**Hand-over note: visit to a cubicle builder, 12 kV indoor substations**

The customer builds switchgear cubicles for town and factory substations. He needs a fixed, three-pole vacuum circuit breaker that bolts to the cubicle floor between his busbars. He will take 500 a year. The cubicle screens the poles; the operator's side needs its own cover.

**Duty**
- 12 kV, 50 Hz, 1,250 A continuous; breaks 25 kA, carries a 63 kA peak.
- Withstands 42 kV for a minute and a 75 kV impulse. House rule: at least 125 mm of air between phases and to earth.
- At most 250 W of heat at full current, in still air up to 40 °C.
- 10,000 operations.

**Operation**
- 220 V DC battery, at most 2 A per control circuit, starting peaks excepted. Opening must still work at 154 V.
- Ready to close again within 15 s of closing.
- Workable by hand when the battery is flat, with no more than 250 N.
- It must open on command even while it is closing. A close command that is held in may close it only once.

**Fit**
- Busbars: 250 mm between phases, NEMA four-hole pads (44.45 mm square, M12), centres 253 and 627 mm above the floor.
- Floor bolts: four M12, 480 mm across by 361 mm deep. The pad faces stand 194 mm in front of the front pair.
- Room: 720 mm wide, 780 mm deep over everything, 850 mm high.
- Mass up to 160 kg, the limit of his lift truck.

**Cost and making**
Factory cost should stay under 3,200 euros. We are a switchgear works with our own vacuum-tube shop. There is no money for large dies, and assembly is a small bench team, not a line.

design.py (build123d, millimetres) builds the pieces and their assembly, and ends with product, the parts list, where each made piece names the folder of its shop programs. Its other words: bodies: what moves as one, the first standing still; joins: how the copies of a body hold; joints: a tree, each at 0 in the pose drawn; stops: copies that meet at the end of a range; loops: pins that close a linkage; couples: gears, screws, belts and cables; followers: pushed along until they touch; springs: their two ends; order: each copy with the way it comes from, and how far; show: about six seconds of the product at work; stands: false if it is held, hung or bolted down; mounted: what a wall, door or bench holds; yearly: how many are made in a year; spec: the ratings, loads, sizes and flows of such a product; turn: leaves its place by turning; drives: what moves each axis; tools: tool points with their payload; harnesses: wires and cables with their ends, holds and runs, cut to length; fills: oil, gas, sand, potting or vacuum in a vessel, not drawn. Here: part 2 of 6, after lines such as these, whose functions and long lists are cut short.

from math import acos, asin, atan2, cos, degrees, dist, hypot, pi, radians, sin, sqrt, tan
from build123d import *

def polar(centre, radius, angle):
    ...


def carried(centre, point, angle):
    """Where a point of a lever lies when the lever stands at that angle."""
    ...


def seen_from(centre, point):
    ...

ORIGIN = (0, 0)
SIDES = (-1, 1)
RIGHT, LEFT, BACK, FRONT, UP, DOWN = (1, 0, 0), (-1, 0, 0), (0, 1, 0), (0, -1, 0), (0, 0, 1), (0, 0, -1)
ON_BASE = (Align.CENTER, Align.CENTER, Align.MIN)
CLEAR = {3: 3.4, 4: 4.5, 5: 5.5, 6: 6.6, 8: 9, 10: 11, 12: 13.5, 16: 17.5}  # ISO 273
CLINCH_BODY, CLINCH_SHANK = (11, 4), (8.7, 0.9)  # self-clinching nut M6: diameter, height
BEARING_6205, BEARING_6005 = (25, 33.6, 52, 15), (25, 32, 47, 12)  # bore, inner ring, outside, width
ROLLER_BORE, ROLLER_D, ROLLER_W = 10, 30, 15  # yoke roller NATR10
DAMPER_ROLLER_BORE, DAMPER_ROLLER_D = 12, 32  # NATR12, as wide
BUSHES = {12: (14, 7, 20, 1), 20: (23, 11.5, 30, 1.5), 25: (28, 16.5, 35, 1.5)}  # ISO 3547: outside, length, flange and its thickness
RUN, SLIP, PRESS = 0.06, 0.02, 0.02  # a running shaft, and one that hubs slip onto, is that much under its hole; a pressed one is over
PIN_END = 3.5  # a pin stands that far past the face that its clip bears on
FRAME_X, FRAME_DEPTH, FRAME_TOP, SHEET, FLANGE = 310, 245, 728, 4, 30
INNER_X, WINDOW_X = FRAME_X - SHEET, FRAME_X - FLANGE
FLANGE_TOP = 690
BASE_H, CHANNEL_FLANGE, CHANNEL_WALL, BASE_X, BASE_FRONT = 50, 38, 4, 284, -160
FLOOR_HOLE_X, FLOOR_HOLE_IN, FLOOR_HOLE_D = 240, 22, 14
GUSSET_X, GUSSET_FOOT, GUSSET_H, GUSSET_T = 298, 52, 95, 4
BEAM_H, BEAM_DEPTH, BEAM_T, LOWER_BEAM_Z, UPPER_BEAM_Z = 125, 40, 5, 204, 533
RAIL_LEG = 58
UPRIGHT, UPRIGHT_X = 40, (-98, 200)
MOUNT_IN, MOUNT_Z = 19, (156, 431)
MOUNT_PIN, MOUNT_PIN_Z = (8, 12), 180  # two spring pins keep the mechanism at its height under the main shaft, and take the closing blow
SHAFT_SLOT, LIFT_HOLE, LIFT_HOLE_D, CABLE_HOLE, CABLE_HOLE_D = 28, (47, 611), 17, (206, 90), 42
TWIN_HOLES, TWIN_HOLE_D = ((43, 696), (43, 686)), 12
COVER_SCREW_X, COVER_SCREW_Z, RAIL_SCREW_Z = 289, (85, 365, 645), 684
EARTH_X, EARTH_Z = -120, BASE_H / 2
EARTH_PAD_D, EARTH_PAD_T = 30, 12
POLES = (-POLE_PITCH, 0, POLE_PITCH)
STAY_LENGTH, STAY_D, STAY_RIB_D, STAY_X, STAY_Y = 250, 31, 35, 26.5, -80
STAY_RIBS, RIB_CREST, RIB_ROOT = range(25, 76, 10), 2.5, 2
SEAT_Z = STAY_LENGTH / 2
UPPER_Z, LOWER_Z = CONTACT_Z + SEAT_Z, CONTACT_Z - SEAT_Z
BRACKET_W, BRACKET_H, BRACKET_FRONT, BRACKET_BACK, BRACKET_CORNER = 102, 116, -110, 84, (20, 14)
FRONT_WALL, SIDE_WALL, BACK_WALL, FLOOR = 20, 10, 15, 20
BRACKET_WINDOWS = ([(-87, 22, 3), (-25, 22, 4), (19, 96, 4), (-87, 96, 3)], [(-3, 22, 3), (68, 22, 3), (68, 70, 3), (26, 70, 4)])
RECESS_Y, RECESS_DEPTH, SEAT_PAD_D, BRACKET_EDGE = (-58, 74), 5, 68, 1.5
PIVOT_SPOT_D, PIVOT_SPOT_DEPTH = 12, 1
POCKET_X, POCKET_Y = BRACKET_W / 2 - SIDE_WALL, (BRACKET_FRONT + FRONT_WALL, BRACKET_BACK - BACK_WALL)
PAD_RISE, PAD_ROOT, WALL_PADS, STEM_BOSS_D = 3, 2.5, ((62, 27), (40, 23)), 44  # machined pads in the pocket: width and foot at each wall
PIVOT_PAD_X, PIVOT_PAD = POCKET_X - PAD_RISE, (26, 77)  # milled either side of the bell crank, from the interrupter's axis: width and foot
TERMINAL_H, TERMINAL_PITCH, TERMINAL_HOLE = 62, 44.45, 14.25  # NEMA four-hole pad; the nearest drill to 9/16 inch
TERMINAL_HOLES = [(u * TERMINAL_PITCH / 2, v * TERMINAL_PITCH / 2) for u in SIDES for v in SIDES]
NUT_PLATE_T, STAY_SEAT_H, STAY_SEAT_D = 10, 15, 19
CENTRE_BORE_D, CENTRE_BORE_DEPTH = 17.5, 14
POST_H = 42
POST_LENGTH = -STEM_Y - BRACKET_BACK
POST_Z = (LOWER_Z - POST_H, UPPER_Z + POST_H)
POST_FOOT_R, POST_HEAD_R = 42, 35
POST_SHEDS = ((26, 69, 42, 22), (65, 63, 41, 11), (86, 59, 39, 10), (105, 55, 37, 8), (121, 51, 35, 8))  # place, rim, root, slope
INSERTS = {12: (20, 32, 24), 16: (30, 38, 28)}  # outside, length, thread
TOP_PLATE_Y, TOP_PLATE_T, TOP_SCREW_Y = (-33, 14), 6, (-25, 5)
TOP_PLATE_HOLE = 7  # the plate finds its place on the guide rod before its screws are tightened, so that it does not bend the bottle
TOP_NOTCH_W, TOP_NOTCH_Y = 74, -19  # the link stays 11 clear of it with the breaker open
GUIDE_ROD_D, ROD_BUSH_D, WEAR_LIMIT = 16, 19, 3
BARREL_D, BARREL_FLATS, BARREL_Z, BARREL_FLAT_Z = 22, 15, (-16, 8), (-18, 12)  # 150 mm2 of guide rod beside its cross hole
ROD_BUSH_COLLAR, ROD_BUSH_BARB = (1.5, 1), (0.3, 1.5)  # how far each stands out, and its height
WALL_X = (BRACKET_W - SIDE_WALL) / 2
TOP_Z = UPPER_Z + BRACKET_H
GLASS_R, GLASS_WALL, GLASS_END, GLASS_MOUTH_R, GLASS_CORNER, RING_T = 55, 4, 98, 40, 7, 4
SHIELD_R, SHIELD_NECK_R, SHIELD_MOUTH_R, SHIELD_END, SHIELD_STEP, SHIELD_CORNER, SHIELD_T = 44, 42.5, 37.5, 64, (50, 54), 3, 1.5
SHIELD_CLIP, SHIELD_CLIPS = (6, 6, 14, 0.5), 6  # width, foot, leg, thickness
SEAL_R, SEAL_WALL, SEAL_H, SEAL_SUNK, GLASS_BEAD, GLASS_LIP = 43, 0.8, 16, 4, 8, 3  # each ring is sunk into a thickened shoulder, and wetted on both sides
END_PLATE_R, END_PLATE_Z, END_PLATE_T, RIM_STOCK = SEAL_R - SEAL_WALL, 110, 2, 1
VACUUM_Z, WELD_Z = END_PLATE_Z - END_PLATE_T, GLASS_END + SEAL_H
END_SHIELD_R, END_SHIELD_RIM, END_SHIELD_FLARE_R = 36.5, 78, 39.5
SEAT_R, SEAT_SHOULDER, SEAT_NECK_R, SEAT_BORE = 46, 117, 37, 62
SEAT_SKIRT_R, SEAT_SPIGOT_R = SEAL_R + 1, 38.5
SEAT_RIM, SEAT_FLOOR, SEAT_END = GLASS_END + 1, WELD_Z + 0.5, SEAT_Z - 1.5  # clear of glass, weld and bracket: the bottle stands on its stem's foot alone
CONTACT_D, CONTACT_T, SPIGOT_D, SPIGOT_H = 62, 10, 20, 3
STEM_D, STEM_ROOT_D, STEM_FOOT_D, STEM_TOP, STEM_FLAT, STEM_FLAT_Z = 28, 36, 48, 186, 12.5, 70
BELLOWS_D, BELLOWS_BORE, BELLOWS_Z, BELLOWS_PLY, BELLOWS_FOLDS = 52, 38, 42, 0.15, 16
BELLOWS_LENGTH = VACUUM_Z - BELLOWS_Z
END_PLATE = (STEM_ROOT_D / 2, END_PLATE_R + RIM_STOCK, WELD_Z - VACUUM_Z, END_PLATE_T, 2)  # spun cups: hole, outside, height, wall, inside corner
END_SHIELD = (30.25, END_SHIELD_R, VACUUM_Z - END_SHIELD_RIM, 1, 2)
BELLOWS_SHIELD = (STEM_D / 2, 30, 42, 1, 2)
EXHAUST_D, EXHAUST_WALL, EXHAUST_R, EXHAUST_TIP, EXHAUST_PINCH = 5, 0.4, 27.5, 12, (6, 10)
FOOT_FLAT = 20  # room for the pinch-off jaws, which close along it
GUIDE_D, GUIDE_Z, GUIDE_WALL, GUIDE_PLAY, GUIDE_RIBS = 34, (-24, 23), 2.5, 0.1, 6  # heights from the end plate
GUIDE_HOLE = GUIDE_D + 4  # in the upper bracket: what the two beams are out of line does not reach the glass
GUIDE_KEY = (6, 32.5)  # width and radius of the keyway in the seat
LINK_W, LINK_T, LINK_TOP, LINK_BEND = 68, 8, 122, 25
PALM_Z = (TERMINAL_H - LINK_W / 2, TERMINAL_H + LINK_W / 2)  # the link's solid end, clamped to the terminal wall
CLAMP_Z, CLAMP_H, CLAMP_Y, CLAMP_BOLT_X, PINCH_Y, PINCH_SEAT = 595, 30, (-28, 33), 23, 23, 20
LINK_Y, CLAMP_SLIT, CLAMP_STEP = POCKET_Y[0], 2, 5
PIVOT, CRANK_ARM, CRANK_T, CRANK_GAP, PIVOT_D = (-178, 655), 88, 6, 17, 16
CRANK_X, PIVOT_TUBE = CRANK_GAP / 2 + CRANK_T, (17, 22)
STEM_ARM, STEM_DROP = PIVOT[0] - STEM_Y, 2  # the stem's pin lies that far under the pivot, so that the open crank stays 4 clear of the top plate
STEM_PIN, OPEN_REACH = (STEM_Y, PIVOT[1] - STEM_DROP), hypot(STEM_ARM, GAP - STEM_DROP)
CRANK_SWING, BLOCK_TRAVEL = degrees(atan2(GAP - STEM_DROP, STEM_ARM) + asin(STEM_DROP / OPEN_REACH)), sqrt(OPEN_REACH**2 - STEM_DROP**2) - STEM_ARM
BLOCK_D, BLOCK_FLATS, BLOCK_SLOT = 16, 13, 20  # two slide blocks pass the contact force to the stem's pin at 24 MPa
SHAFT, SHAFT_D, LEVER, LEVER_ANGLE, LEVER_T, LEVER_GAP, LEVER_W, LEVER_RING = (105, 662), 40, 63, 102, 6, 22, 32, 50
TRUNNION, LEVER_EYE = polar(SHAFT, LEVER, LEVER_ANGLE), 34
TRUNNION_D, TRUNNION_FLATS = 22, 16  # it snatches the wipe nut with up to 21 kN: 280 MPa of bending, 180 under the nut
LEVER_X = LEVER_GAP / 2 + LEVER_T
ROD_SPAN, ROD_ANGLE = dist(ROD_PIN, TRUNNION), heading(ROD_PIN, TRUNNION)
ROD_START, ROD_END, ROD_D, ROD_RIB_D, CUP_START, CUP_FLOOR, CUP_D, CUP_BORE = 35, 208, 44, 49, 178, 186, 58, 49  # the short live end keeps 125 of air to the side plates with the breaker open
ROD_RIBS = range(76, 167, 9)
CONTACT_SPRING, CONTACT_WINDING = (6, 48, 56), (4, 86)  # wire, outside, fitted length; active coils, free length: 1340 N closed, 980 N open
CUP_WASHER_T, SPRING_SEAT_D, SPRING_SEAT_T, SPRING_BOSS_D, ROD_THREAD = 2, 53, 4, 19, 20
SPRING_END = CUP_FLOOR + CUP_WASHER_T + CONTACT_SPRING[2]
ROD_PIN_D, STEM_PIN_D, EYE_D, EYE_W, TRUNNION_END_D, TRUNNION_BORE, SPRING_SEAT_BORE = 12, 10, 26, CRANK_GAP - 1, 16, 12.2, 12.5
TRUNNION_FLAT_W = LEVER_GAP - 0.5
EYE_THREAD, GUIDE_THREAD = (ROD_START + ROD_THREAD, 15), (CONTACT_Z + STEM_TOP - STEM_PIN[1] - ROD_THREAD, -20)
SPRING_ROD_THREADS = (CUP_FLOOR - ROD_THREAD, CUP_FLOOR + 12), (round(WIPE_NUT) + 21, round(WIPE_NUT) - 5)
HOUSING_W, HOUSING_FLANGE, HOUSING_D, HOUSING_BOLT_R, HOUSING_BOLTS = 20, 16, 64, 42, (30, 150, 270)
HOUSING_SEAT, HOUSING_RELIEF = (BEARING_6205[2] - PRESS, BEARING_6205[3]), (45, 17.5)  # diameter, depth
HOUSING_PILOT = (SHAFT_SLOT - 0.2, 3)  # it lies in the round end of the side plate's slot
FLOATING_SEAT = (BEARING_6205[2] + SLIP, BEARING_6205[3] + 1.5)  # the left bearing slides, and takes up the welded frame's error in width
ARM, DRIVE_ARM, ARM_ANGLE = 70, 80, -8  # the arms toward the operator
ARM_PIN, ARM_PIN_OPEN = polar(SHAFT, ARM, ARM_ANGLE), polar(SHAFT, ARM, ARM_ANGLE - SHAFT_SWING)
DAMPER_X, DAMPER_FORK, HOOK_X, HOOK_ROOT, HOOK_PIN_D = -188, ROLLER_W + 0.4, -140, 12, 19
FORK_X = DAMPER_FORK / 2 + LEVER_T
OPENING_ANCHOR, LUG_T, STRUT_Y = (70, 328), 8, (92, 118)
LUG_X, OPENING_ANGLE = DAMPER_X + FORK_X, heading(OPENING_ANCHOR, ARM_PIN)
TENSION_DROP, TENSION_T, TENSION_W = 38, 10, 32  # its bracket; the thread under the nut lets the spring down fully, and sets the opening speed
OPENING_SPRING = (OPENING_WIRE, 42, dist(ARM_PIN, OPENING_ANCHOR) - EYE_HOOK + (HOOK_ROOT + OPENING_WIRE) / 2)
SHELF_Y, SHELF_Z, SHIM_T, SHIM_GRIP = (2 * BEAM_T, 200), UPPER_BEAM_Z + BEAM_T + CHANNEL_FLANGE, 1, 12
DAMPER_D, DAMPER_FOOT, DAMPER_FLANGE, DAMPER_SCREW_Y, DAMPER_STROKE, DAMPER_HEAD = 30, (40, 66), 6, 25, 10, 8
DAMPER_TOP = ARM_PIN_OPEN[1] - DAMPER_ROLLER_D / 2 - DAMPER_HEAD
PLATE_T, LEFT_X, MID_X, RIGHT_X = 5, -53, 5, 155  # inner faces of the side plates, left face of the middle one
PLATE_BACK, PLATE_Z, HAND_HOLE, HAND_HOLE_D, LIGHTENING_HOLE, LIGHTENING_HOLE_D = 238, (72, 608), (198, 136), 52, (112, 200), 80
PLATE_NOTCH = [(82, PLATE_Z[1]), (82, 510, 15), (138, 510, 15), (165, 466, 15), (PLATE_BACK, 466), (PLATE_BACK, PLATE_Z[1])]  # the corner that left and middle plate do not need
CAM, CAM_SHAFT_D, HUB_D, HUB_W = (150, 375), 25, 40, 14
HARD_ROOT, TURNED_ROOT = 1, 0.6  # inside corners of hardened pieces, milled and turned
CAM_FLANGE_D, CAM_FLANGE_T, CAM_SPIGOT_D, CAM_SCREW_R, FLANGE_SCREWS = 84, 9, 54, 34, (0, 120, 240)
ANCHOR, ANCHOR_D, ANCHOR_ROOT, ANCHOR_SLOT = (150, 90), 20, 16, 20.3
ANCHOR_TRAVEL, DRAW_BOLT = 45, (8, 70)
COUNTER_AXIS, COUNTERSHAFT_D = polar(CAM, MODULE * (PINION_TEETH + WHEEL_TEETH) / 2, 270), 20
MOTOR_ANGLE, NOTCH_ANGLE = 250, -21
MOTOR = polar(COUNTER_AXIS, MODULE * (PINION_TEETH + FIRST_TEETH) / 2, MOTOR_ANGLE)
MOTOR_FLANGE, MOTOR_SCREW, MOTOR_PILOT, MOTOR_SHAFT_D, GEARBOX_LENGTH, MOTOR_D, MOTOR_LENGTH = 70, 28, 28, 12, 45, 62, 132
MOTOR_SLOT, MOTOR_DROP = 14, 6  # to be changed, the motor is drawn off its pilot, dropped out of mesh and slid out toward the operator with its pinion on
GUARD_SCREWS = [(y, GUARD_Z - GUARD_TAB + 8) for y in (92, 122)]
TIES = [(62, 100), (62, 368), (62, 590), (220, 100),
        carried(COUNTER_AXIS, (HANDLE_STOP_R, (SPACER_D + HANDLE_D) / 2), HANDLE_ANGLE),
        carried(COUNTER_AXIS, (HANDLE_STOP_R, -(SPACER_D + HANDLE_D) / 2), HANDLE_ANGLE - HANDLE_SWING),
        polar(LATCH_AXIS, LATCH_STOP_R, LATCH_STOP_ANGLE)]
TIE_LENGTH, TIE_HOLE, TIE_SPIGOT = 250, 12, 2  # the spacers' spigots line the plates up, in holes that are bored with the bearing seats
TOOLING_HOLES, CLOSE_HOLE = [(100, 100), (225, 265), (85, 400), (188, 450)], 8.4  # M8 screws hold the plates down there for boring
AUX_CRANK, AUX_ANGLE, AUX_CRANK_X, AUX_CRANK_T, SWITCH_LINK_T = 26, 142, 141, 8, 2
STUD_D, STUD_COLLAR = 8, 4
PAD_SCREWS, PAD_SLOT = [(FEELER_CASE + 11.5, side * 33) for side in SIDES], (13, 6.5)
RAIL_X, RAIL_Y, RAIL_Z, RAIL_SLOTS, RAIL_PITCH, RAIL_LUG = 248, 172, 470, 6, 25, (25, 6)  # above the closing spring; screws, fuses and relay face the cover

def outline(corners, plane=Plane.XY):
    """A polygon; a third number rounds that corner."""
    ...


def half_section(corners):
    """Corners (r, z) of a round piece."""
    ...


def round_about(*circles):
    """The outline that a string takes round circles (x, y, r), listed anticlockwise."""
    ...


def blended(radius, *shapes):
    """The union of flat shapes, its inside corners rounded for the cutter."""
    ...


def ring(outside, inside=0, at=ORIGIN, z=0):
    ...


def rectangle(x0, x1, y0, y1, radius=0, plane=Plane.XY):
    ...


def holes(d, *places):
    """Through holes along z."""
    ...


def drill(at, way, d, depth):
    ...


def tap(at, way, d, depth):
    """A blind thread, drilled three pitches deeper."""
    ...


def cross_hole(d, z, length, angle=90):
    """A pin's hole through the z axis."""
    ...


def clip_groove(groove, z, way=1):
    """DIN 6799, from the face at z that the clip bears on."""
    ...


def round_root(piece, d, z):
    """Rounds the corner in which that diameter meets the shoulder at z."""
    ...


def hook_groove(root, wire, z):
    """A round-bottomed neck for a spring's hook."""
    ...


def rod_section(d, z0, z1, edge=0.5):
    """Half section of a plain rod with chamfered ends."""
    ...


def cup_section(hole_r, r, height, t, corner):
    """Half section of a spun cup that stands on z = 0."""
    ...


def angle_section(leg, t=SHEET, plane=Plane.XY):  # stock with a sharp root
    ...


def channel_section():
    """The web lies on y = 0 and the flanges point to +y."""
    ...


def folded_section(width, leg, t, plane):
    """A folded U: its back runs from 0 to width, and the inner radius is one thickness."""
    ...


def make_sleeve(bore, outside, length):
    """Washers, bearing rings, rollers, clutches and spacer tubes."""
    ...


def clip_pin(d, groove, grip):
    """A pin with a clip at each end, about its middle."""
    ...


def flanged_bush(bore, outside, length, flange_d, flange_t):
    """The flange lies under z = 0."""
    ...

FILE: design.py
def make_plain_bearing(bore):
    outside, length, flange_d, flange_t = BUSHES[bore]
    return flanged_bush(bore + 0.04, outside, length - flange_t, flange_d, flange_t)


def compression_spring(wire, outside, length):
    return make_sleeve(outside - 2 * wire, outside, length)


def tension_spring(wire, outside, length):
    mean = outside - wire
    with BuildPart() as spring:
        extrude(ring(outside, outside - 2 * wire, z=mean - wire), length - 2 * (mean - wire))
        with Locations((0, 0, mean / 2), (0, 0, length - mean / 2)):
            Torus(mean / 2, wire / 2, rotation=(90, 0, 0))
        Box(2 * outside, 2 * outside, length, align=ON_BASE, mode=Mode.INTERSECT)
    return spring.part


# ================================================================ frame
def make_base_channel():
    with BuildPart() as channel:
        extrude(channel_section(), (FRAME_DEPTH - BASE_FRONT) / 2, both=True)
    return channel.part


def make_middle_angle():
    with BuildPart() as angle:
        extrude(angle_section(BASE_H, plane=Plane.YZ), BASE_X, both=True)
    return angle.part


def make_front_angle():
    with BuildPart() as angle:
        add(make_middle_angle())
        holes(FLOOR_HOLE_D, *[(side * FLOOR_HOLE_X, BASE_H - FLOOR_HOLE_IN) for side in SIDES])
    return angle.part


def make_rear_angle():
    with BuildPart() as angle:
        add(make_front_angle())
        drill((EARTH_X, 0, EARTH_Z), BACK, CLEAR[12], SHEET)
    return angle.part


def make_earth_pad():  # the earth bolt is screwed through it from the pole side and serves as a stud
    return make_sleeve(12, EARTH_PAD_D, EARTH_PAD_T)


def make_right_side_plate():
    """The outer face lies on x = 0; y and z are the breaker's."""
    with BuildPart() as plate:
        extrude(folded_section(FRAME_DEPTH, FLANGE, SHEET, Plane((0, 0, BASE_H), BACK, UP)), FRAME_TOP - BASE_H)
        # The front flange slopes away under the pushrod; the rear one ends under the top rail
        extrude(outline([(-FLANGE, FLANGE_TOP), (-2 * SHEET, FRAME_TOP), (-FLANGE, FRAME_TOP)], Plane.XZ), -SHEET, mode=Mode.SUBTRACT)
        rail_z, bend_y = FRAME_TOP - RAIL_LEG, FRAME_DEPTH - 2 * SHEET
        extrude(rectangle(bend_y, FRAME_DEPTH, rail_z - SHEET, FRAME_TOP, plane=Plane.YZ), -FLANGE, mode=Mode.SUBTRACT)  # bend relief
        extrude(rectangle(bend_y, FRAME_DEPTH, rail_z, FRAME_TOP, plane=Plane.YZ), -SHEET)
        with BuildSketch(Plane.YZ):
            with Locations((SHAFT[0], FRAME_TOP)):
                SlotCenterToCenter(2 * (FRAME_TOP - SHAFT[1]), SHAFT_SLOT, rotation=90)
            for d, places in ((CLEAR[12], [polar(SHAFT, HOUSING_BOLT_R, angle) for angle in HOUSING_BOLTS]), (TWIN_HOLE_D, TWIN_HOLES), (LIFT_HOLE_D, [LIFT_HOLE]), (CABLE_HOLE_D, [CABLE_HOLE])):
                with Locations(*places):
                    Circle(d / 2)
        extrude(amount=-SHEET, mode=Mode.SUBTRACT)
        for z in COVER_SCREW_Z:
            drill((COVER_SCREW_X - FRAME_X, FRAME_DEPTH, z), FRONT, CLINCH_SHANK[0], SHEET)
    return plate.part


def make_left_side_plate():
    with BuildPart() as plate:
        add(make_right_side_plate())
        mirror(about=Plane.YZ, mode=Mode.REPLACE)
    return plate.part


def make_gusset():
    with BuildPart() as gusset:
        extrude(outline([(0, 0), (0, GUSSET_H), (-3, GUSSET_H), (-GUSSET_FOOT, 3), (-GUSSET_FOOT, 0)]), GUSSET_T)
    return gusset.part


def beam(post_height):
    """The face that carries the posts lies on y = 0, the lower flange on z = 0."""
    with BuildPart() as channel:
        extrude(folded_section(BEAM_H, BEAM_DEPTH, BEAM_T, Plane.ZY), WINDOW_X, both=True)
        for x in POLES:
            drill((x, 0, post_height), BACK, CLEAR[16], BEAM_T)
    return channel.part


def make_lower_beam():
    return beam(POST_Z[0] - LOWER_BEAM_Z)


def make_upper_beam():
    return beam(POST_Z[1] - UPPER_BEAM_Z)


def make_top_rail():
    with BuildPart() as rail:
        extrude(outline([(-RAIL_LEG, 0), (0, 0, 2 * SHEET), (0, -RAIL_LEG), (-SHEET, -RAIL_LEG), (-SHEET, -SHEET, SHEET), (-RAIL_LEG, -SHEET)], Plane.YZ), INNER_X, both=True)
        drill((0, 0, RAIL_SCREW_Z - FRAME_TOP), FRONT, CLINCH_SHANK[0], SHEET)
    return rail.part


def upright(length, hole_z, pin_z=None):
    """Drilled after welding, in a jig that lies in the main shaft's slots."""
    with BuildPart() as angle:
        extrude(angle_section(UPRIGHT), length)
        drill((MOUNT_IN, 0, hole_z), BACK, CLEAR[10], SHEET)
        if pin_z:
            drill((MOUNT_IN, 0, pin_z), BACK, MOUNT_PIN[0], SHEET)
    return angle.part


def make_upper_upright():
    return upright(UPPER_BEAM_Z - LOWER_BEAM_Z - BEAM_H, UPPER_BEAM_Z - MOUNT_Z[1])


def make_left_upright():
    return upright(LOWER_BEAM_Z - BASE_H, LOWER_BEAM_Z - MOUNT_Z[0], LOWER_BEAM_Z - MOUNT_PIN_Z)


def make_right_upright():
    return upright(LOWER_BEAM_Z - BASE_H, MOUNT_Z[0] - BASE_H, MOUNT_PIN_Z - BASE_H)


def make_damper_shelf():
    y = ARM_PIN_OPEN[0] - SHELF_Y[0]
    with BuildPart() as shelf:
        extrude(channel_section(), SHELF_Y[1] - SHELF_Y[0])
        drill((0, 0, y), BACK, DAMPER_D + 1, CHANNEL_WALL)
        for side in SIDES:
            drill((0, 0, y + side * DAMPER_SCREW_Y), BACK, CLEAR[6], CHANNEL_WALL)
    return shelf.part


def make_spring_lug():  # a rib in the lower beam, with a strut that takes the damper's blow off the shelf
    low, high, top, (front, back) = LOWER_BEAM_Z + BEAM_T, LOWER_BEAM_Z + BEAM_H - BEAM_T, SHELF_Z - CHANNEL_WALL, STRUT_Y
    with BuildPart() as lug:
        extrude(outline([(BEAM_T, low + 6), (BEAM_T + 6, low), (BEAM_DEPTH, low), (front, OPENING_ANCHOR[1] - TENSION_DROP - TENSION_T, 40), (back, top), (front, top),
                         (BEAM_DEPTH + 10, high, 8), (BEAM_T + 6, high), (BEAM_T, high - 6)]), LUG_T)
    return lug.part


def make_spring_bracket():
    half = TENSION_W / 2
    with BuildPart() as bracket:
        extrude(outline([(LUG_X - HOOK_X, -half), (half, -half, 8), (half, half, 8), (LUG_X - HOOK_X, half)]), TENSION_T)
        holes(CLEAR[10], ORIGIN)
    return bracket.part


def make_rail_lug():
    width, t = RAIL_LUG
    half, reach = width / 2, INNER_X - RAIL_X
    with BuildPart() as lug:
        extrude(outline([(-half, -half, 4), (reach, -half), (reach, half), (-half, half, 4)]), t)
        holes(5, ORIGIN)
    return lug.part


# ================================================================ insulators
def insert_section(d):
    """A waisted insert with its mouth on z = 0."""
    outside, length, _ = INSERTS[d]
    r = outside / 2
    return half_section([(0, 0), (r, 0), (r, 12), (r - 1, 13), (r - 1, 18), (r, 19), (r, length, 3), (0, length)])


def insert_blank(d):
    with BuildPart() as blank:
        revolve(insert_section(d))
    return blank.part


def insert(d):  # knurled
    with BuildPart() as piece:
        revolve(insert_section(d))
        tap((0, 0, 0), UP, d, INSERTS[d][2])
    return piece.part


def make_post_insert():
    return insert(16)


def make_rod_insert():
    return insert(12)


def insert_rooms(d, z0, z1):
    blank = insert_blank(d)
    with Locations(Plane((0, 0, z0), RIGHT, UP), Plane((0, 0, z1), RIGHT, DOWN)):
        add(blank, mode=Mode.SUBTRACT)


def ribs(places, r, crest_r):
    """Corners of round-topped ribs on a rod, with flanks of 45 degrees."""
    rise = crest_r - r + RIB_CREST * (sqrt(2) - 1)
    return [corner for z in places for corner in ((r, z - rise, RIB_ROOT), (r + rise, z, RIB_CREST), (r, z + rise, RIB_ROOT))]


def make_post_insulator():
    corners, root = [(0, 0), (POST_FOOT_R, 0, 2)], POST_FOOT_R
    for z, rim, next_root, slope in POST_SHEDS:
        corners += [(root, z - 3.5, 2), (rim, z - 2.5, 2), (rim, z + 2.5, 2), (next_root, z + slope, 2)]
        root = next_root
    with BuildPart() as post:
        revolve(half_section(corners + [(POST_HEAD_R, POST_LENGTH, 2), (0, POST_LENGTH)]))
        insert_rooms(16, 0, POST_LENGTH)
    return post.part


def make_stay_rod():
    r, places = STAY_D / 2, sorted(side * z for z in STAY_RIBS for side in SIDES)
    with BuildPart() as stay:
        revolve(half_section([(0, -SEAT_Z), (r, -SEAT_Z), *ribs(places, r, STAY_RIB_D / 2), (r, SEAT_Z), (0, SEAT_Z)]))
        insert_rooms(12, -SEAT_Z, SEAT_Z)
    return stay.part


def make_pushrod():
    """z counts from the crank's pin; the cup at the far end takes the contact spring."""
    r = ROD_D / 2
    with BuildPart() as rod:
        revolve(half_section([(0, ROD_START), (r, ROD_START, 4), *ribs(ROD_RIBS, r, ROD_RIB_D / 2), (r, CUP_START - 6, 2), (CUP_D / 2, CUP_START, 5), (CUP_D / 2, ROD_END, 1.5),
                              (CUP_BORE / 2 + 0.5, ROD_END), (CUP_BORE / 2, CUP_FLOOR), (0, CUP_FLOOR)]))
        insert_rooms(12, ROD_START, CUP_FLOOR)
    return rod.part


# ================================================================ brackets and what they hold
def wall_pad(width, foot, face, way, stock):
    """Section of a pad whose machined face lies at y = face, on a wall that stands that way from it."""
    wall = face + way * PAD_RISE
    side = [(width / 2, face - way * stock), (width / 2, wall, PAD_ROOT), (width / 2 + 3, wall), (width / 2 + 3, wall + way)]
    return outline(side + [(-x, *rest) for x, *rest in reversed(side)], Plane.XY.offset(foot))


def bracket_pocket(stock=0):
    """The cored room, round the pads for the link's palm, the post's bolt, the crank's sleeves and the stem's bolt."""
    floor, (front, back) = FLOOR - PAD_RISE, POCKET_Y
    pads = [wall_pad(*sizes, face, way, stock) for sizes, face, way in zip(WALL_PADS, POCKET_Y, SIDES)]
    pads += [Pos(0, STEM_ARM) * Rot(0, 0, side * 90) * wall_pad(*PIVOT_PAD, PIVOT_PAD_X, 1, stock) for side in SIDES]
    with BuildPart() as pocket:
        extrude(rectangle(-POCKET_X, POCKET_X, front - PAD_RISE, back + PAD_RISE, 5, Plane.XY.offset(floor)), BRACKET_H)
        fillet(pocket.edges().group_by(Axis.Z)[0], 4)
        for pad in pads:
            extrude(pad, BRACKET_H, mode=Mode.SUBTRACT)
        r = STEM_BOSS_D / 2
        revolve(half_section([(0, 0), (r + 3, 0), (r + 3, floor), (r, floor, PAD_ROOT), (r, FLOOR + stock), (0, FLOOR + stock)]), mode=Mode.SUBTRACT)
    return pocket.part


def bracket_recess():
    """The cored room round the interrupter's seat."""
    with BuildPart() as recess:
        extrude(rectangle(-POCKET_X, POCKET_X, *RECESS_Y, 8), RECESS_DEPTH, both=True)
        holes(SEAT_PAD_D, ORIGIN)
        fillet(recess.edges().group_by(Axis.Z)[-1], 3)
    return recess.part


def pivot_spots():
    """Cast marks on both sides, where the upper bracket is bored for the bell crank's pin."""
    with BuildPart() as spots:
        with BuildSketch(*[Plane((side * BRACKET_W / 2, STEM_ARM, PIVOT[1] - UPPER_Z), z_dir=(-side, 0, 0)) for side in SIDES]):
            Circle(PIVOT_SPOT_D / 2)
        extrude(amount=PIVOT_SPOT_DEPTH, taper=45)
    return spots.solids()


def bracket_casting():
    """One casting serves above and below; terminal, post and seat faces are machined, tinned and left unpainted."""
    half, hollows = BRACKET_W / 2, [bracket_pocket(), bracket_recess(), *pivot_spots()]
    side_view = [(BRACKET_FRONT, 0), (BRACKET_BACK, 0), (BRACKET_BACK, BRACKET_H - BRACKET_CORNER[1]), (BRACKET_BACK - BRACKET_CORNER[0], BRACKET_H), (BRACKET_FRONT, BRACKET_H)]
    with BuildPart() as bracket:
        extrude(outline(side_view, Plane.YZ), half, both=True)
        fillet(bracket.faces().filter_by(Axis.X).edges(), BRACKET_EDGE)
        add(hollows, mode=Mode.SUBTRACT)
        for window in BRACKET_WINDOWS:
            extrude(outline(window, Plane.YZ), half, both=True, mode=Mode.SUBTRACT)
        for x, z in TERMINAL_HOLES:
            drill((x, BRACKET_FRONT, TERMINAL_H + z), BACK, TERMINAL_HOLE, FRONT_WALL)
        drill((0, BRACKET_FRONT, TERMINAL_H), BACK, CLEAR[10], FRONT_WALL)
        drill((0, BRACKET_FRONT, TERMINAL_H), BACK, CENTRE_BORE_D, CENTRE_BORE_DEPTH)
        drill((0, BRACKET_BACK, POST_H), FRONT, CLEAR[16], BACK_WALL)
        for side in SIDES:
            drill((side * STAY_X, STAY_Y, 0), UP, CLEAR[12], FLOOR)
            drill((side * STAY_X, STAY_Y, FLOOR), DOWN, STAY_SEAT_D, FLOOR - STAY_SEAT_H)
    return bracket.part


def make_lower_bracket():
    with BuildPart() as bracket:
        add(bracket_casting())
        drill((0, 0, 0), UP, CLEAR[16], FLOOR)
    return bracket.part


def make_upper_bracket():
    with BuildPart() as bracket:
        add(bracket_casting())
        drill((0, 0, 0), UP, GUIDE_HOLE, FLOOR)
        drill((-BRACKET_W / 2, STEM_ARM, PIVOT[1] - UPPER_Z), RIGHT, PIVOT_D, BRACKET_W)
        for side in SIDES:
            drill((side * WALL_X, STEM_ARM, BRACKET_H), DOWN, 5, TOP_Z - PIVOT[1])
            for y in TOP_SCREW_Y:
                tap((side * WALL_X, y, BRACKET_H), DOWN, 5, 12)
    return bracket.part


def clamp_outline():
    """The jaws step in behind the stem, to seat the pinch screw's conical washers."""
    front, back = CLAMP_Y
    side = [(LINK_W / 2, front, 3), (LINK_W / 2, CLAMP_STEP, 3), (PINCH_SEAT, CLAMP_STEP, 8), (PINCH_SEAT, back, 1)]
    return outline(side + [(-x, *rest) for x, *rest in reversed(side)])


def make_stem_clamp():
    middle = CLAMP_H / 2
    with BuildPart() as clamp:
        extrude(clamp_outline(), CLAMP_H)
        holes(STEM_D, ORIGIN)
        extrude(rectangle(-CLAMP_SLIT / 2, CLAMP_SLIT / 2, 0, CLAMP_Y[1]), CLAMP_H, mode=Mode.SUBTRACT)  # slit and pinch screw
        drill((PINCH_SEAT, PINCH_Y, middle), LEFT, CLEAR[8], 2 * PINCH_SEAT)
        for side in SIDES:
            tap((side * CLAMP_BOLT_X, CLAMP_Y[0], middle), BACK, 8, 19)
    return clamp.part


def link_loop():
    """Copper foils, pressure-welded at both ends, in the upper bracket's coordinates. Drawn as one strip"""
    t, back, foot = LINK_T, CLAMP_Y[0], CLAMP_Z - UPPER_Z
    outer = [(LINK_Y, PALM_Z[0]), (LINK_Y, LINK_TOP, LINK_BEND), (back, LINK_TOP, LINK_BEND), (back, foot)]
    inner = [(back - t, foot), (back - t, LINK_TOP - t, LINK_BEND - t), (LINK_Y + t, LINK_TOP - t, LINK_BEND - t), (LINK_Y + t, PALM_Z[0])]
    with BuildPart() as loop:
        extrude(outline(outer + inner, Plane.YZ), LINK_W / 2, both=True)
    return loop.part


def make_flexible_link():
    with BuildPart() as link:
        add(link_loop())
        for side in SIDES:
            drill((side * CLAMP_BOLT_X, CLAMP_Y[0], CLAMP_Z - UPPER_Z + CLAMP_H / 2), FRONT, CLEAR[8], LINK_T)
        drill((0, LINK_Y, TERMINAL_H), BACK, CLEAR[10], LINK_T)
        for x, z in TERMINAL_HOLES:
            drill((x, LINK_Y, TERMINAL_H + z), BACK, TERMINAL_HOLE, LINK_T)
    return link.part


def make_nut_plate():  # takes the terminal bolts; the centre screw holds it, and the palm under it, while they are out
    with BuildPart() as plate:
        with BuildSketch():
            RectangleRounded(LINK_W, LINK_W, 4)
        extrude(amount=NUT_PLATE_T)
        holes(10, ORIGIN)
        holes(12, *TERMINAL_HOLES)
    return plate.part


def make_guide_rod():
    """Screwed into the moving stem by the flats of its barrel; z counts from the crank's pin."""
    (foot, shoulder), r, rise = BARREL_Z, BARREL_D / 2, (BARREL_D - GUIDE_ROD_D) / 2
    with BuildPart() as rod:
        revolve(rod_section(GUIDE_ROD_D, 0, 47, 1))
        revolve(half_section([(0, foot), (r - 1, foot), (r, foot + 1), (r, shoulder), (r - rise, shoulder + rise), (0, shoulder + rise)]))
        revolve(rod_section(12, GUIDE_THREAD[0], 0, 1))
        round_root(rod, 12, foot)
        for side in SIDES:
            extrude(rectangle(side * BARREL_FLATS / 2, side * BARREL_D, *BARREL_FLAT_Z, HARD_ROOT, Plane.XZ), r, both=True, mode=Mode.SUBTRACT)
        cross_hole(STEM_PIN_D, 0, GUIDE_ROD_D, 0)
        # Wear mark: once it sinks to the bush, the contacts are burnt down to their limit
        extrude(ring(GUIDE_ROD_D + 1, GUIDE_ROD_D - 0.6, z=TOP_Z + TOP_PLATE_T + ROD_BUSH_COLLAR[1] + WEAR_LIMIT - STEM_PIN[1]), 0.6, mode=Mode.SUBTRACT)
    return rod.part


def make_top_plate():
    """The link rises between its two ears."""
    half, (front, back) = BRACKET_W / 2 + 1, TOP_PLATE_Y
    side = [(TOP_NOTCH_W / 2, TOP_NOTCH_Y, 3), (TOP_NOTCH_W / 2, front, 4), (half, front, 4), (half, back, 4)]
    with BuildPart() as plate:
        extrude(outline(side + [(-x, *rest) for x, *rest in reversed(side)]), TOP_PLATE_T)
        holes(ROD_BUSH_D, ORIGIN)
        holes(TOP_PLATE_HOLE, *[(side * WALL_X, y) for side in SIDES for y in TOP_SCREW_Y])
    return plate.part


def make_rod_bush():  # snaps into the top plate; it insulates, so that no current takes the sliding face
    r, (collar, collar_h), (barb, barb_h) = (ROD_BUSH_D - SLIP) / 2, ROD_BUSH_COLLAR, ROD_BUSH_BARB
    with BuildPart() as bush:
        revolve(half_section([(0, -barb_h), (r - barb, -barb_h), (r + barb, -0.6), (r + barb, -0.1), (r, -0.1), (r, TOP_PLATE_T), (0, TOP_PLATE_T)]))
        extrude(ring(2 * (r + collar), z=TOP_PLATE_T), collar_h)
        holes(GUIDE_ROD_D + 2 * GUIDE_PLAY, ORIGIN)
    return bush.part


def make_crank_plate():
    with BuildPart() as plate:
        short_arm = round_about((0, 0, 15), (-STEM_ARM - 2, -STEM_DROP - 2, 14))
        extrude(blended(5, round_about((0, 0, 15), (0, CRANK_ARM, 12)), short_arm), CRANK_T)
        holes(PIVOT_D, ORIGIN)
        holes(ROD_PIN_D, (0, CRANK_ARM))
        with BuildSketch():
            with Locations((-STEM_ARM - BLOCK_TRAVEL / 2, -STEM_DROP)):
                RectangleRounded(BLOCK_SLOT, BLOCK_FLATS, 4.5)
        extrude(amount=CRANK_T, mode=Mode.SUBTRACT)
    return plate.part


def make_slide_block():
    with BuildPart() as block:
        extrude(ring(BLOCK_D, STEM_PIN_D), CRANK_T)
        Box(BLOCK_SLOT, BLOCK_FLATS - RUN, CRANK_T, align=ON_BASE, mode=Mode.INTERSECT)
    return block.part


def make_crank_web():
    with BuildPart() as web:
        extrude(rectangle(-CRANK_GAP / 2, CRANK_GAP / 2, 20, 58), CRANK_T)
    return web.part


def make_pivot_pin():
    with BuildPart() as pin:
        revolve(rod_section(PIVOT_D - RUN, -BRACKET_W / 2 - 1, BRACKET_W / 2 + 1, 1))
    return pin.part


def make_pivot_sleeve():
    return make_sleeve(*PIVOT_TUBE, PIVOT_PAD_X - CRANK_X - 0.2)


def make_stem_pin():
    return clip_pin(STEM_PIN_D, 8, 2 * CRANK_X + 0.4)


def make_rod_pin():
    return clip_pin(ROD_PIN_D, 10, 2 * CRANK_X + 0.4)


def make_rod_eye():
    with BuildPart() as eye:
        Sphere(EYE_D / 2)
        Box(EYE_W, 2 * EYE_D, 2 * EYE_D, mode=Mode.INTERSECT)
        revolve(rod_section(12, 0, EYE_THREAD[0], 1))
        cross_hole(ROD_PIN_D, 0, EYE_D, 0)
    return eye.part


def make_spring_rod():
    with BuildPart() as rod:
        revolve(rod_section(12, *(tip for tip, _ in SPRING_ROD_THREADS), 1))
    return rod.part


def make_cup_washer():
    return make_sleeve(13, CUP_BORE - 0.5, CUP_WASHER_T)


def make_contact_spring():  # the closed ends are also ground flat
    return compression_spring(*CONTACT_SPRING)


def make_spring_seat():
    """The spring bears on z = 0; the boss reaches between the levers to the trunnion."""
    boss, pilot_r = ROD_SPAN - TRUNNION_FLATS / 2 - SPRING_END, CONTACT_SPRING[1] / 2 - CONTACT_SPRING[0] - 0.5
    with BuildPart() as seat:
        revolve(half_section([(0, -5), (pilot_r - 1, -5), (pilot_r, -4), (pilot_r, 0), (SPRING_SEAT_D / 2, 0), (SPRING_SEAT_D / 2, SPRING_SEAT_T, 1),
                              (SPRING_BOSS_D / 2, SPRING_SEAT_T), (SPRING_BOSS_D / 2, boss), (0, boss)]))
        holes(SPRING_SEAT_BORE, ORIGIN)
    return seat.part


def make_trunnion():
    """The spring rod slides through it along x."""
    half = LEVER_X + 0.2
    with BuildPart() as pin:
        revolve(rod_section(TRUNNION_D - RUN, -half, half))
        revolve(rod_section(TRUNNION_END_D, -half - PIN_END, half + PIN_END))
        for side in SIDES:
            clip_groove(12, side * half, side)
            flat = rectangle(side * TRUNNION_FLATS / 2, side * TRUNNION_D, -TRUNNION_FLAT_W / 2, TRUNNION_FLAT_W / 2, HARD_ROOT, Plane.XZ)
            extrude(flat, TRUNNION_D, both=True, mode=Mode.SUBTRACT)
        cross_hole(TRUNNION_BORE, 0, TRUNNION_D, 0)
    return pin.part


# ================================================================ vacuum interrupter
def make_glass_envelope():
    """The hot seal ring sinks its own groove into the shoulder."""
    inner, shoulder = GLASS_R - GLASS_WALL, GLASS_END - GLASS_BEAD
    with BuildPart() as glass:
        revolve(half_section([(inner, RING_T / 2), (GLASS_R, RING_T / 2), (GLASS_R, GLASS_END, GLASS_CORNER + GLASS_WALL), (GLASS_MOUTH_R, GLASS_END),
                              (GLASS_MOUTH_R, shoulder, GLASS_LIP), (inner, shoulder, GLASS_CORNER)]))
        extrude(ring(2 * SEAL_R + RUN, 2 * END_PLATE_R, z=GLASS_END), -SEAL_SUNK, mode=Mode.SUBTRACT)
    return glass.part


def make_centre_ring():
    return make_sleeve(2 * SHIELD_R + 1, 2 * GLASS_R + 1, RING_T)


def make_seal_ring():
    """Sealed to the glass first, and welded edge to edge with the end plate's rim last. Long and thin, it keeps the plate's greater expansion off the glass."""
    return make_sleeve(2 * END_PLATE_R + RUN, 2 * SEAL_R, SEAL_SUNK + SEAL_H)


def make_main_shield():
    r, neck, t, (low, high) = SHIELD_R, SHIELD_NECK_R, SHIELD_T, SHIELD_STEP
    outside = [(r, low + 0.3), (neck, high + 0.3), (neck, SHIELD_END, SHIELD_CORNER + t), (SHIELD_MOUTH_R, SHIELD_END)]
    half = [*outside, (SHIELD_MOUTH_R, SHIELD_END - t), (neck - t, SHIELD_END - t, SHIELD_CORNER), (neck - t, high), (r - t, low)]
    with BuildPart() as shield:
        revolve(half_section(half + [(x, -z, *corner) for x, z, *corner in reversed(half)]))
    return shield.part


def make_shield_clip():
    """Stands on the centre ring; its leg lies on y = 0, against the shield."""
    width, foot, leg, t = SHIELD_CLIP
    with BuildPart() as clip:
        extrude(outline([(0, leg), (0, 0, 2 * t), (foot, 0), (foot, t), (t, t, t), (t, leg)], Plane.YZ), width / 2, both=True)
    return clip.part


def make_moving_end_plate():
    """The spun rim is turned to fit the seal ring, which leaves a lip of about the ring's thickness for the edge weld."""
    with BuildPart() as plate:
        revolve(cup_section(*END_PLATE))
        extrude(ring(2 * END_PLATE_R), WELD_Z - VACUUM_Z, mode=Mode.INTERSECT)
    return plate.part


def make_fixed_end_plate():
    with BuildPart() as plate:
        add(make_moving_end_plate())
        holes(EXHAUST_D, (EXHAUST_R, 0))
    return plate.part


def make_exhaust_tube():  # after pumping, the jaws cold-weld it shut and cut off the tail that led to the pump
    r, t, (round_to, flat_from) = EXHAUST_D / 2, EXHAUST_WALL, EXHAUST_PINCH
    with BuildPart() as tube:
        extrude(ring(EXHAUST_D, z=-round_to), round_to + END_PLATE_T)
        with BuildSketch(Plane.XY.offset(-round_to)):
            Circle(r)
        for z in (flat_from, EXHAUST_TIP):
            with BuildSketch(Plane.XY.offset(-z)):
                Ellipse(pi * r / 2, 1.2 * t)
        loft(ruled=True)
        revolve(half_section([(0, 1 - flat_from), (r - t, -round_to), (r - t, END_PLATE_T), (0, END_PLATE_T)]), mode=Mode.SUBTRACT)
    return tube.part


def make_end_shield():
    """Its rim is rolled outward, so that no edge faces the main shield."""
    hole_r, r, height, t, corner = END_SHIELD
    with BuildPart() as shield:
        revolve(half_section([(hole_r, 0), (r, 0, corner + t), (r, height - t, corner), (END_SHIELD_FLARE_R, height - t),
                              (END_SHIELD_FLARE_R, height), (r - t, height, corner + t), (r - t, t, corner), (hole_r, t)]))
    return shield.part


def make_getter():
    with BuildPart() as getter:
        Box(12, 3.5, 1, align=ON_BASE)
    return getter.part


def make_bellows_shield():
    with BuildPart() as shield:
        revolve(cup_section(*BELLOWS_SHIELD))
    return shield.part

def make_bellows():
    return make_sleeve(BELLOWS_BORE, BELLOWS_D, BELLOWS_LENGTH)


def make_moving_contact():
    """Four spiral slots drive the arc round the face, which lies on z = 0"""
    r = CONTACT_D / 2
    with BuildPart() as contact:
        with BuildSketch() as petals:
            Circle(r)
            for angle in range(0, 360, 90):
                SlotArc(Edge.make_three_point_arc(polar(ORIGIN, 15, angle), polar(ORIGIN, 24, angle + 45), polar(ORIGIN, r + 3, angle + 70)), 3, mode=Mode.SUBTRACT)
            fillet([tip for tip in petals.vertices() if hypot(tip.X, tip.Y) > r - 0.1 and abs(tip.Y) > 0.1], 1.5)
        extrude(amount=CONTACT_T)
        revolve(half_section([(0, 1), (9, 1), (10, 0), (r + 0.2, 0, 3), (r + 0.2, CONTACT_T, 2), (0, CONTACT_T)]), mode=Mode.INTERSECT)
        drill((0, 0, CONTACT_T), DOWN, SPIGOT_D, SPIGOT_H)
    return contact.part


def make_fixed_contact():
    with BuildPart() as contact:
        add(make_moving_contact())
        mirror(about=Plane.XY, mode=Mode.REPLACE)
    return contact.part


def make_fixed_stem():
    r, foot = STEM_ROOT_D / 2, STEM_FOOT_D / 2
    with BuildPart() as stem:
        revolve(half_section([(0, -SEAT_Z), (foot, -SEAT_Z), (foot, -END_PLATE_Z), (r, -END_PLATE_Z), (r, -CONTACT_T), (0, -CONTACT_T)]))
        extrude(ring(SPIGOT_D, z=-CONTACT_T), SPIGOT_H)
        extrude(rectangle(FOOT_FLAT, foot + 1, -foot, foot, plane=Plane.XY.offset(-SEAT_Z)), SEAT_Z - END_PLATE_Z, mode=Mode.SUBTRACT)
        tap((0, 0, -SEAT_Z), UP, 16, 60)  # long, as brazing leaves the copper soft
    return stem.part


def make_moving_stem():
    with BuildPart() as stem:
        revolve(rod_section(STEM_D, CONTACT_T, STEM_TOP, 1))
        extrude(ring(STEM_ROOT_D, z=CONTACT_T), BELLOWS_Z - 1 - CONTACT_T)
        extrude(ring(SPIGOT_D, z=CONTACT_T), -SPIGOT_H)
        # The flat runs in the guide bush and keeps the bellows from being twisted
        extrude(rectangle(-10, 10, STEM_FLAT, STEM_D, plane=Plane.XY.offset(STEM_FLAT_Z)), STEM_TOP, mode=Mode.SUBTRACT)
        tap((0, 0, STEM_TOP), DOWN, 12, ROD_THREAD + 5)
    return stem.part


def round_stem(by, corner=0):
    """The stem's section with its flat, that much larger."""
    with BuildSketch() as section:
        Circle(STEM_D / 2 + by)
        with Locations((0, STEM_FLAT + by)):
            Rectangle(STEM_D, 5, align=(Align.CENTER, Align.MIN), mode=Mode.SUBTRACT)
        if corner:
            fillet(section.vertices(), corner)
    return section.sketch


def make_guide_bush():
    """Its ribbed flange is keyed in the interrupter's seat and cemented to the end plate."""
    rim, height, wall, (key_w, key_r) = SEAT_BORE / 2 - 0.25, SEAT_END - END_PLATE_Z, (GUIDE_D - STEM_D) / 2, GUIDE_KEY
    with BuildPart() as pockets:
        with BuildSketch(Plane.XY.offset(height)) as mouths:
            Circle(rim - GUIDE_WALL)
            add(round_stem(wall + 0.6), mode=Mode.SUBTRACT)
            with PolarLocations(rim / 2, GUIDE_RIBS, 90):
                Rectangle(rim, 1.5, mode=Mode.SUBTRACT)
            fillet(mouths.vertices(), 1.5)
        extrude(amount=GUIDE_WALL - height, taper=0.75)
        fillet(pockets.edges().group_by(Axis.Z)[0], 0.8)
    with BuildPart() as bush:
        with BuildSketch() as flange:
            Circle(rim)
            add(rectangle(0, key_r - 0.25, GUIDE_PLAY - key_w / 2, key_w / 2 - GUIDE_PLAY))
            fillet(flange.vertices(), 0.6)
        extrude(amount=height, taper=0.75)
        for end in GUIDE_Z:
            extrude(round_stem(wall, corner=wall), end, taper=0.6)
        fillet([edge for face in bush.faces().filter_by(Plane.XY) for root in face.inner_wires() for edge in root.edges()], 0.7)
        add(pockets.part, mode=Mode.SUBTRACT)
        for end in GUIDE_Z:
            loft([round_stem(GUIDE_PLAY), Pos(0, 0, end) * round_stem(GUIDE_PLAY + 0.25)], ruled=True, mode=Mode.SUBTRACT)
    return bush.part


def make_interrupter_seat():
    """Its spigot is cemented to the end plate. The skirt only screens the seal ring and does not touch it, so that the aluminium grows freely."""
    with BuildPart() as seat:
        revolve(half_section([(SEAT_SKIRT_R, SEAT_RIM), (SEAT_R, SEAT_RIM), (SEAT_R, SEAT_SHOULDER, 2), (SEAT_NECK_R, SEAT_SHOULDER), (SEAT_NECK_R, SEAT_END),
                              (SEAT_BORE / 2, SEAT_END), (SEAT_BORE / 2, END_PLATE_Z), (SEAT_SPIGOT_R, END_PLATE_Z), (SEAT_SPIGOT_R, SEAT_FLOOR), (SEAT_SKIRT_R, SEAT_FLOOR)]))
        extrude(rectangle(0, GUIDE_KEY[1], -GUIDE_KEY[0] / 2, GUIDE_KEY[0] / 2), SEAT_Z, mode=Mode.SUBTRACT)
    return seat.part


# ================================================================ main shaft
def make_main_shaft():
    shoulder = INNER_X - HOUSING_W
    end = shoulder + BEARING_6205[3] + 0.5
    with BuildPart() as shaft:
        revolve(rod_section(SHAFT_D, 4 - shoulder, shoulder - 4, 1))
        extrude(ring(32), shoulder, both=True)
        revolve(rod_section(BEARING_6205[0] + PRESS / 2, -end, end, 1))
    return shaft.part


def make_pole_lever():
    with BuildPart() as lever:
        extrude(blended(5, round_about((0, 0, LEVER_W / 2), (LEVER, 0, LEVER_EYE / 2)), ring(LEVER_RING)), LEVER_T)
        holes(SHAFT_D + 0.2, ORIGIN)
        holes(TRUNNION_D, (LEVER, 0))
    return lever.part


def make_damper_lever():
    with BuildPart() as lever:
        extrude(round_about((0, 0, LEVER_RING / 2), (ARM, 0, 13)), LEVER_T)
        holes(SHAFT_D + 0.2, ORIGIN)
        holes(DAMPER_ROLLER_BORE, (ARM, 0))
    return lever.part


def saddle_arm(length, thickness, pin):  # welded to the back of the shaft
    with BuildPart() as arm:
        extrude(round_about((0, 0, 19), (length, 0, 12)), thickness)
        holes(SHAFT_D, ORIGIN)
        extrude(rectangle(0, 11, -SHAFT_D, SHAFT_D), thickness, mode=Mode.SUBTRACT)
        holes(pin, (length, 0))
    return arm.part


def make_drive_arm():
    return saddle_arm(DRIVE_ARM, ROLLER_W, ROLLER_BORE)


def make_switch_arm():
    return saddle_arm(ARM, AUX_CRANK_T, STUD_D)


def main_housing(seat):
    """The face on the side plate lies on z = 0."""
    bolts = [polar(ORIGIN, HOUSING_BOLT_R, angle) for angle in HOUSING_BOLTS]
    with BuildPart() as housing:
        extrude(round_about(*[(*bolt, 13) for bolt in bolts]), HOUSING_FLANGE)
        extrude(ring(HOUSING_D), HOUSING_W)
        extrude(ring(HOUSING_PILOT[0]), -HOUSING_PILOT[1])
        holes(12, *bolts)
        for d, depth in (seat, HOUSING_RELIEF):
            drill((0, 0, HOUSING_W), DOWN, d, depth)
    return housing.part


def make_shaft_housing():
    return main_housing(HOUSING_SEAT)


def make_floating_housing():
    return main_housing(FLOATING_SEAT)


def make_damper_pin():  # the damper's roller runs below z = 0, and the opening spring hangs in its neck
    grip, reach, wire = 2 * FORK_X + 0.2, HOOK_X - LUG_X, OPENING_SPRING[0]
    with BuildPart() as pin:
        revolve(rod_section(HOOK_PIN_D, 0, reach + wire + 3))
        revolve(rod_section(DAMPER_ROLLER_BORE - SLIP, -grip - PIN_END, 2))
        hook_groove(HOOK_ROOT, wire / 2 + 1, reach)
        clip_groove(10, -grip, -1)
    return pin.part


def make_opening_spring():
    return tension_spring(*OPENING_SPRING)


def make_damper_shim():  # sets the contact gap; it slides in from the side once the damper's screws are slackened
    width, length = DAMPER_FOOT
    with BuildPart() as shim:
        with BuildSketch():
            with Locations((-SHIM_GRIP / 2, 0)):
                RectangleRounded(width + SHIM_GRIP, length, 3)
            for y, slot in ((0, DAMPER_D + 1), *((side * DAMPER_SCREW_Y, CLEAR[6]) for side in SIDES)):
                with Locations((width / 2, y)):
                    SlotCenterToCenter(width, slot, mode=Mode.SUBTRACT)
        extrude(amount=SHIM_T)
    return shim.part


def make_damper_body():
    top = DAMPER_TOP - SHELF_Z - SHIM_T
    with BuildPart() as body:
        with BuildSketch():
            RectangleRounded(*DAMPER_FOOT, 6)
        extrude(amount=DAMPER_FLANGE)
        holes(CLEAR[6], *[(0, side * DAMPER_SCREW_Y) for side in SIDES])
        revolve(rod_section(DAMPER_D, -50, top, 1))
        drill((0, 0, top), DOWN, 10, 45)
    return body.part


def make_damper_piston():
    with BuildPart() as piston:
        revolve(rod_section(26, 0, DAMPER_HEAD))
        extrude(ring(10 - RUN), -40)
    return piston.part


# ================================================================ mechanism: plates and bearings
def plate_holes(d, *places):
    """A plate's origin lies on the cam shaft."""
    holes(d, *[seen_from(CAM, place) for place in places])


def plate_notch():
    extrude(Pos(*seen_from(CAM, ORIGIN)) * outline(PLATE_NOTCH), PLATE_T, both=True, mode=Mode.SUBTRACT)


def flange_screws(centre, radius):
    return [polar(centre, radius, angle) for angle in FLANGE_SCREWS]


def motor_screws(centre, angle):
    return [carried(centre, (u * MOTOR_SCREW, v * MOTOR_SCREW), angle) for u in SIDES for v in SIDES]


def mechanism_plate(way):
    """way: the side to which its foot is folded; 0 leaves it flat."""
    (front, bottom), (back, top), t = seen_from(CAM, (UPRIGHT, PLATE_Z[0])), seen_from(CAM, (PLATE_BACK, PLATE_Z[1])), PLATE_T
    foot, (anchor_y, anchor_z), mouth = t + UPRIGHT - SHEET, seen_from(CAM, ANCHOR), CLEAR[DRAW_BOLT[0]] / 2
    with BuildPart() as plate:
        if way:
            section = [(back, 0), (front, 0, 2 * t), (front, way * foot), (front + t, way * foot), (front + t, way * t, t), (back, way * t)]
            extrude(outline(section, Plane.XZ.offset(-top)), top - bottom)
            for d, z in (*((CLEAR[10], z) for z in MOUNT_Z), (MOUNT_PIN[0], MOUNT_PIN_Z)):
                drill((front, z - CAM[1], way * (t + UPRIGHT - MOUNT_IN)), RIGHT, d, t)
            plate_holes(HAND_HOLE_D, HAND_HOLE)
            extrude(rectangle(anchor_y - mouth, anchor_y + mouth, bottom, anchor_z), way * t, mode=Mode.SUBTRACT)  # for the draw bolt
        else:
            extrude(rectangle(front + t, back, bottom, top, 5), t)
        plate_holes(CAM_SPIGOT_D, CAM)
        plate_holes(5, *flange_screws(CAM, CAM_SCREW_R))
        plate_holes(TIE_HOLE, *TIES)
        plate_holes(CLOSE_HOLE, *TOOLING_HOLES)
        with BuildSketch():
            with Locations((anchor_y, anchor_z + (ANCHOR_SLOT - ANCHOR_D + ANCHOR_TRAVEL) / 2)):
                SlotCenterToCenter(ANCHOR_TRAVEL, ANCHOR_SLOT, rotation=90)
        extrude(amount=t, both=True, mode=Mode.SUBTRACT)
    return plate.part


def make_left_plate():
    with BuildPart() as plate:
        add(mechanism_plate(-1))
        plate_holes(BUSHES[COUNTERSHAFT_D][0], COUNTER_AXIS)
        plate_holes(5, *[carried(CAM, screw, 0) for screw in PAD_SCREWS])
        plate_holes(5, *GUARD_SCREWS)
        plate_notch()
    return plate.part


def motor_slot():
    with BuildSketch() as slot:
        with Locations(carried(seen_from(CAM, MOTOR), (MOTOR_DROP, 0), MOTOR_ANGLE)):
            Rectangle(MOTOR_SLOT, PLATE_BACK, MOTOR_ANGLE, align=(Align.CENTER, Align.MIN))
    return slot.sketch
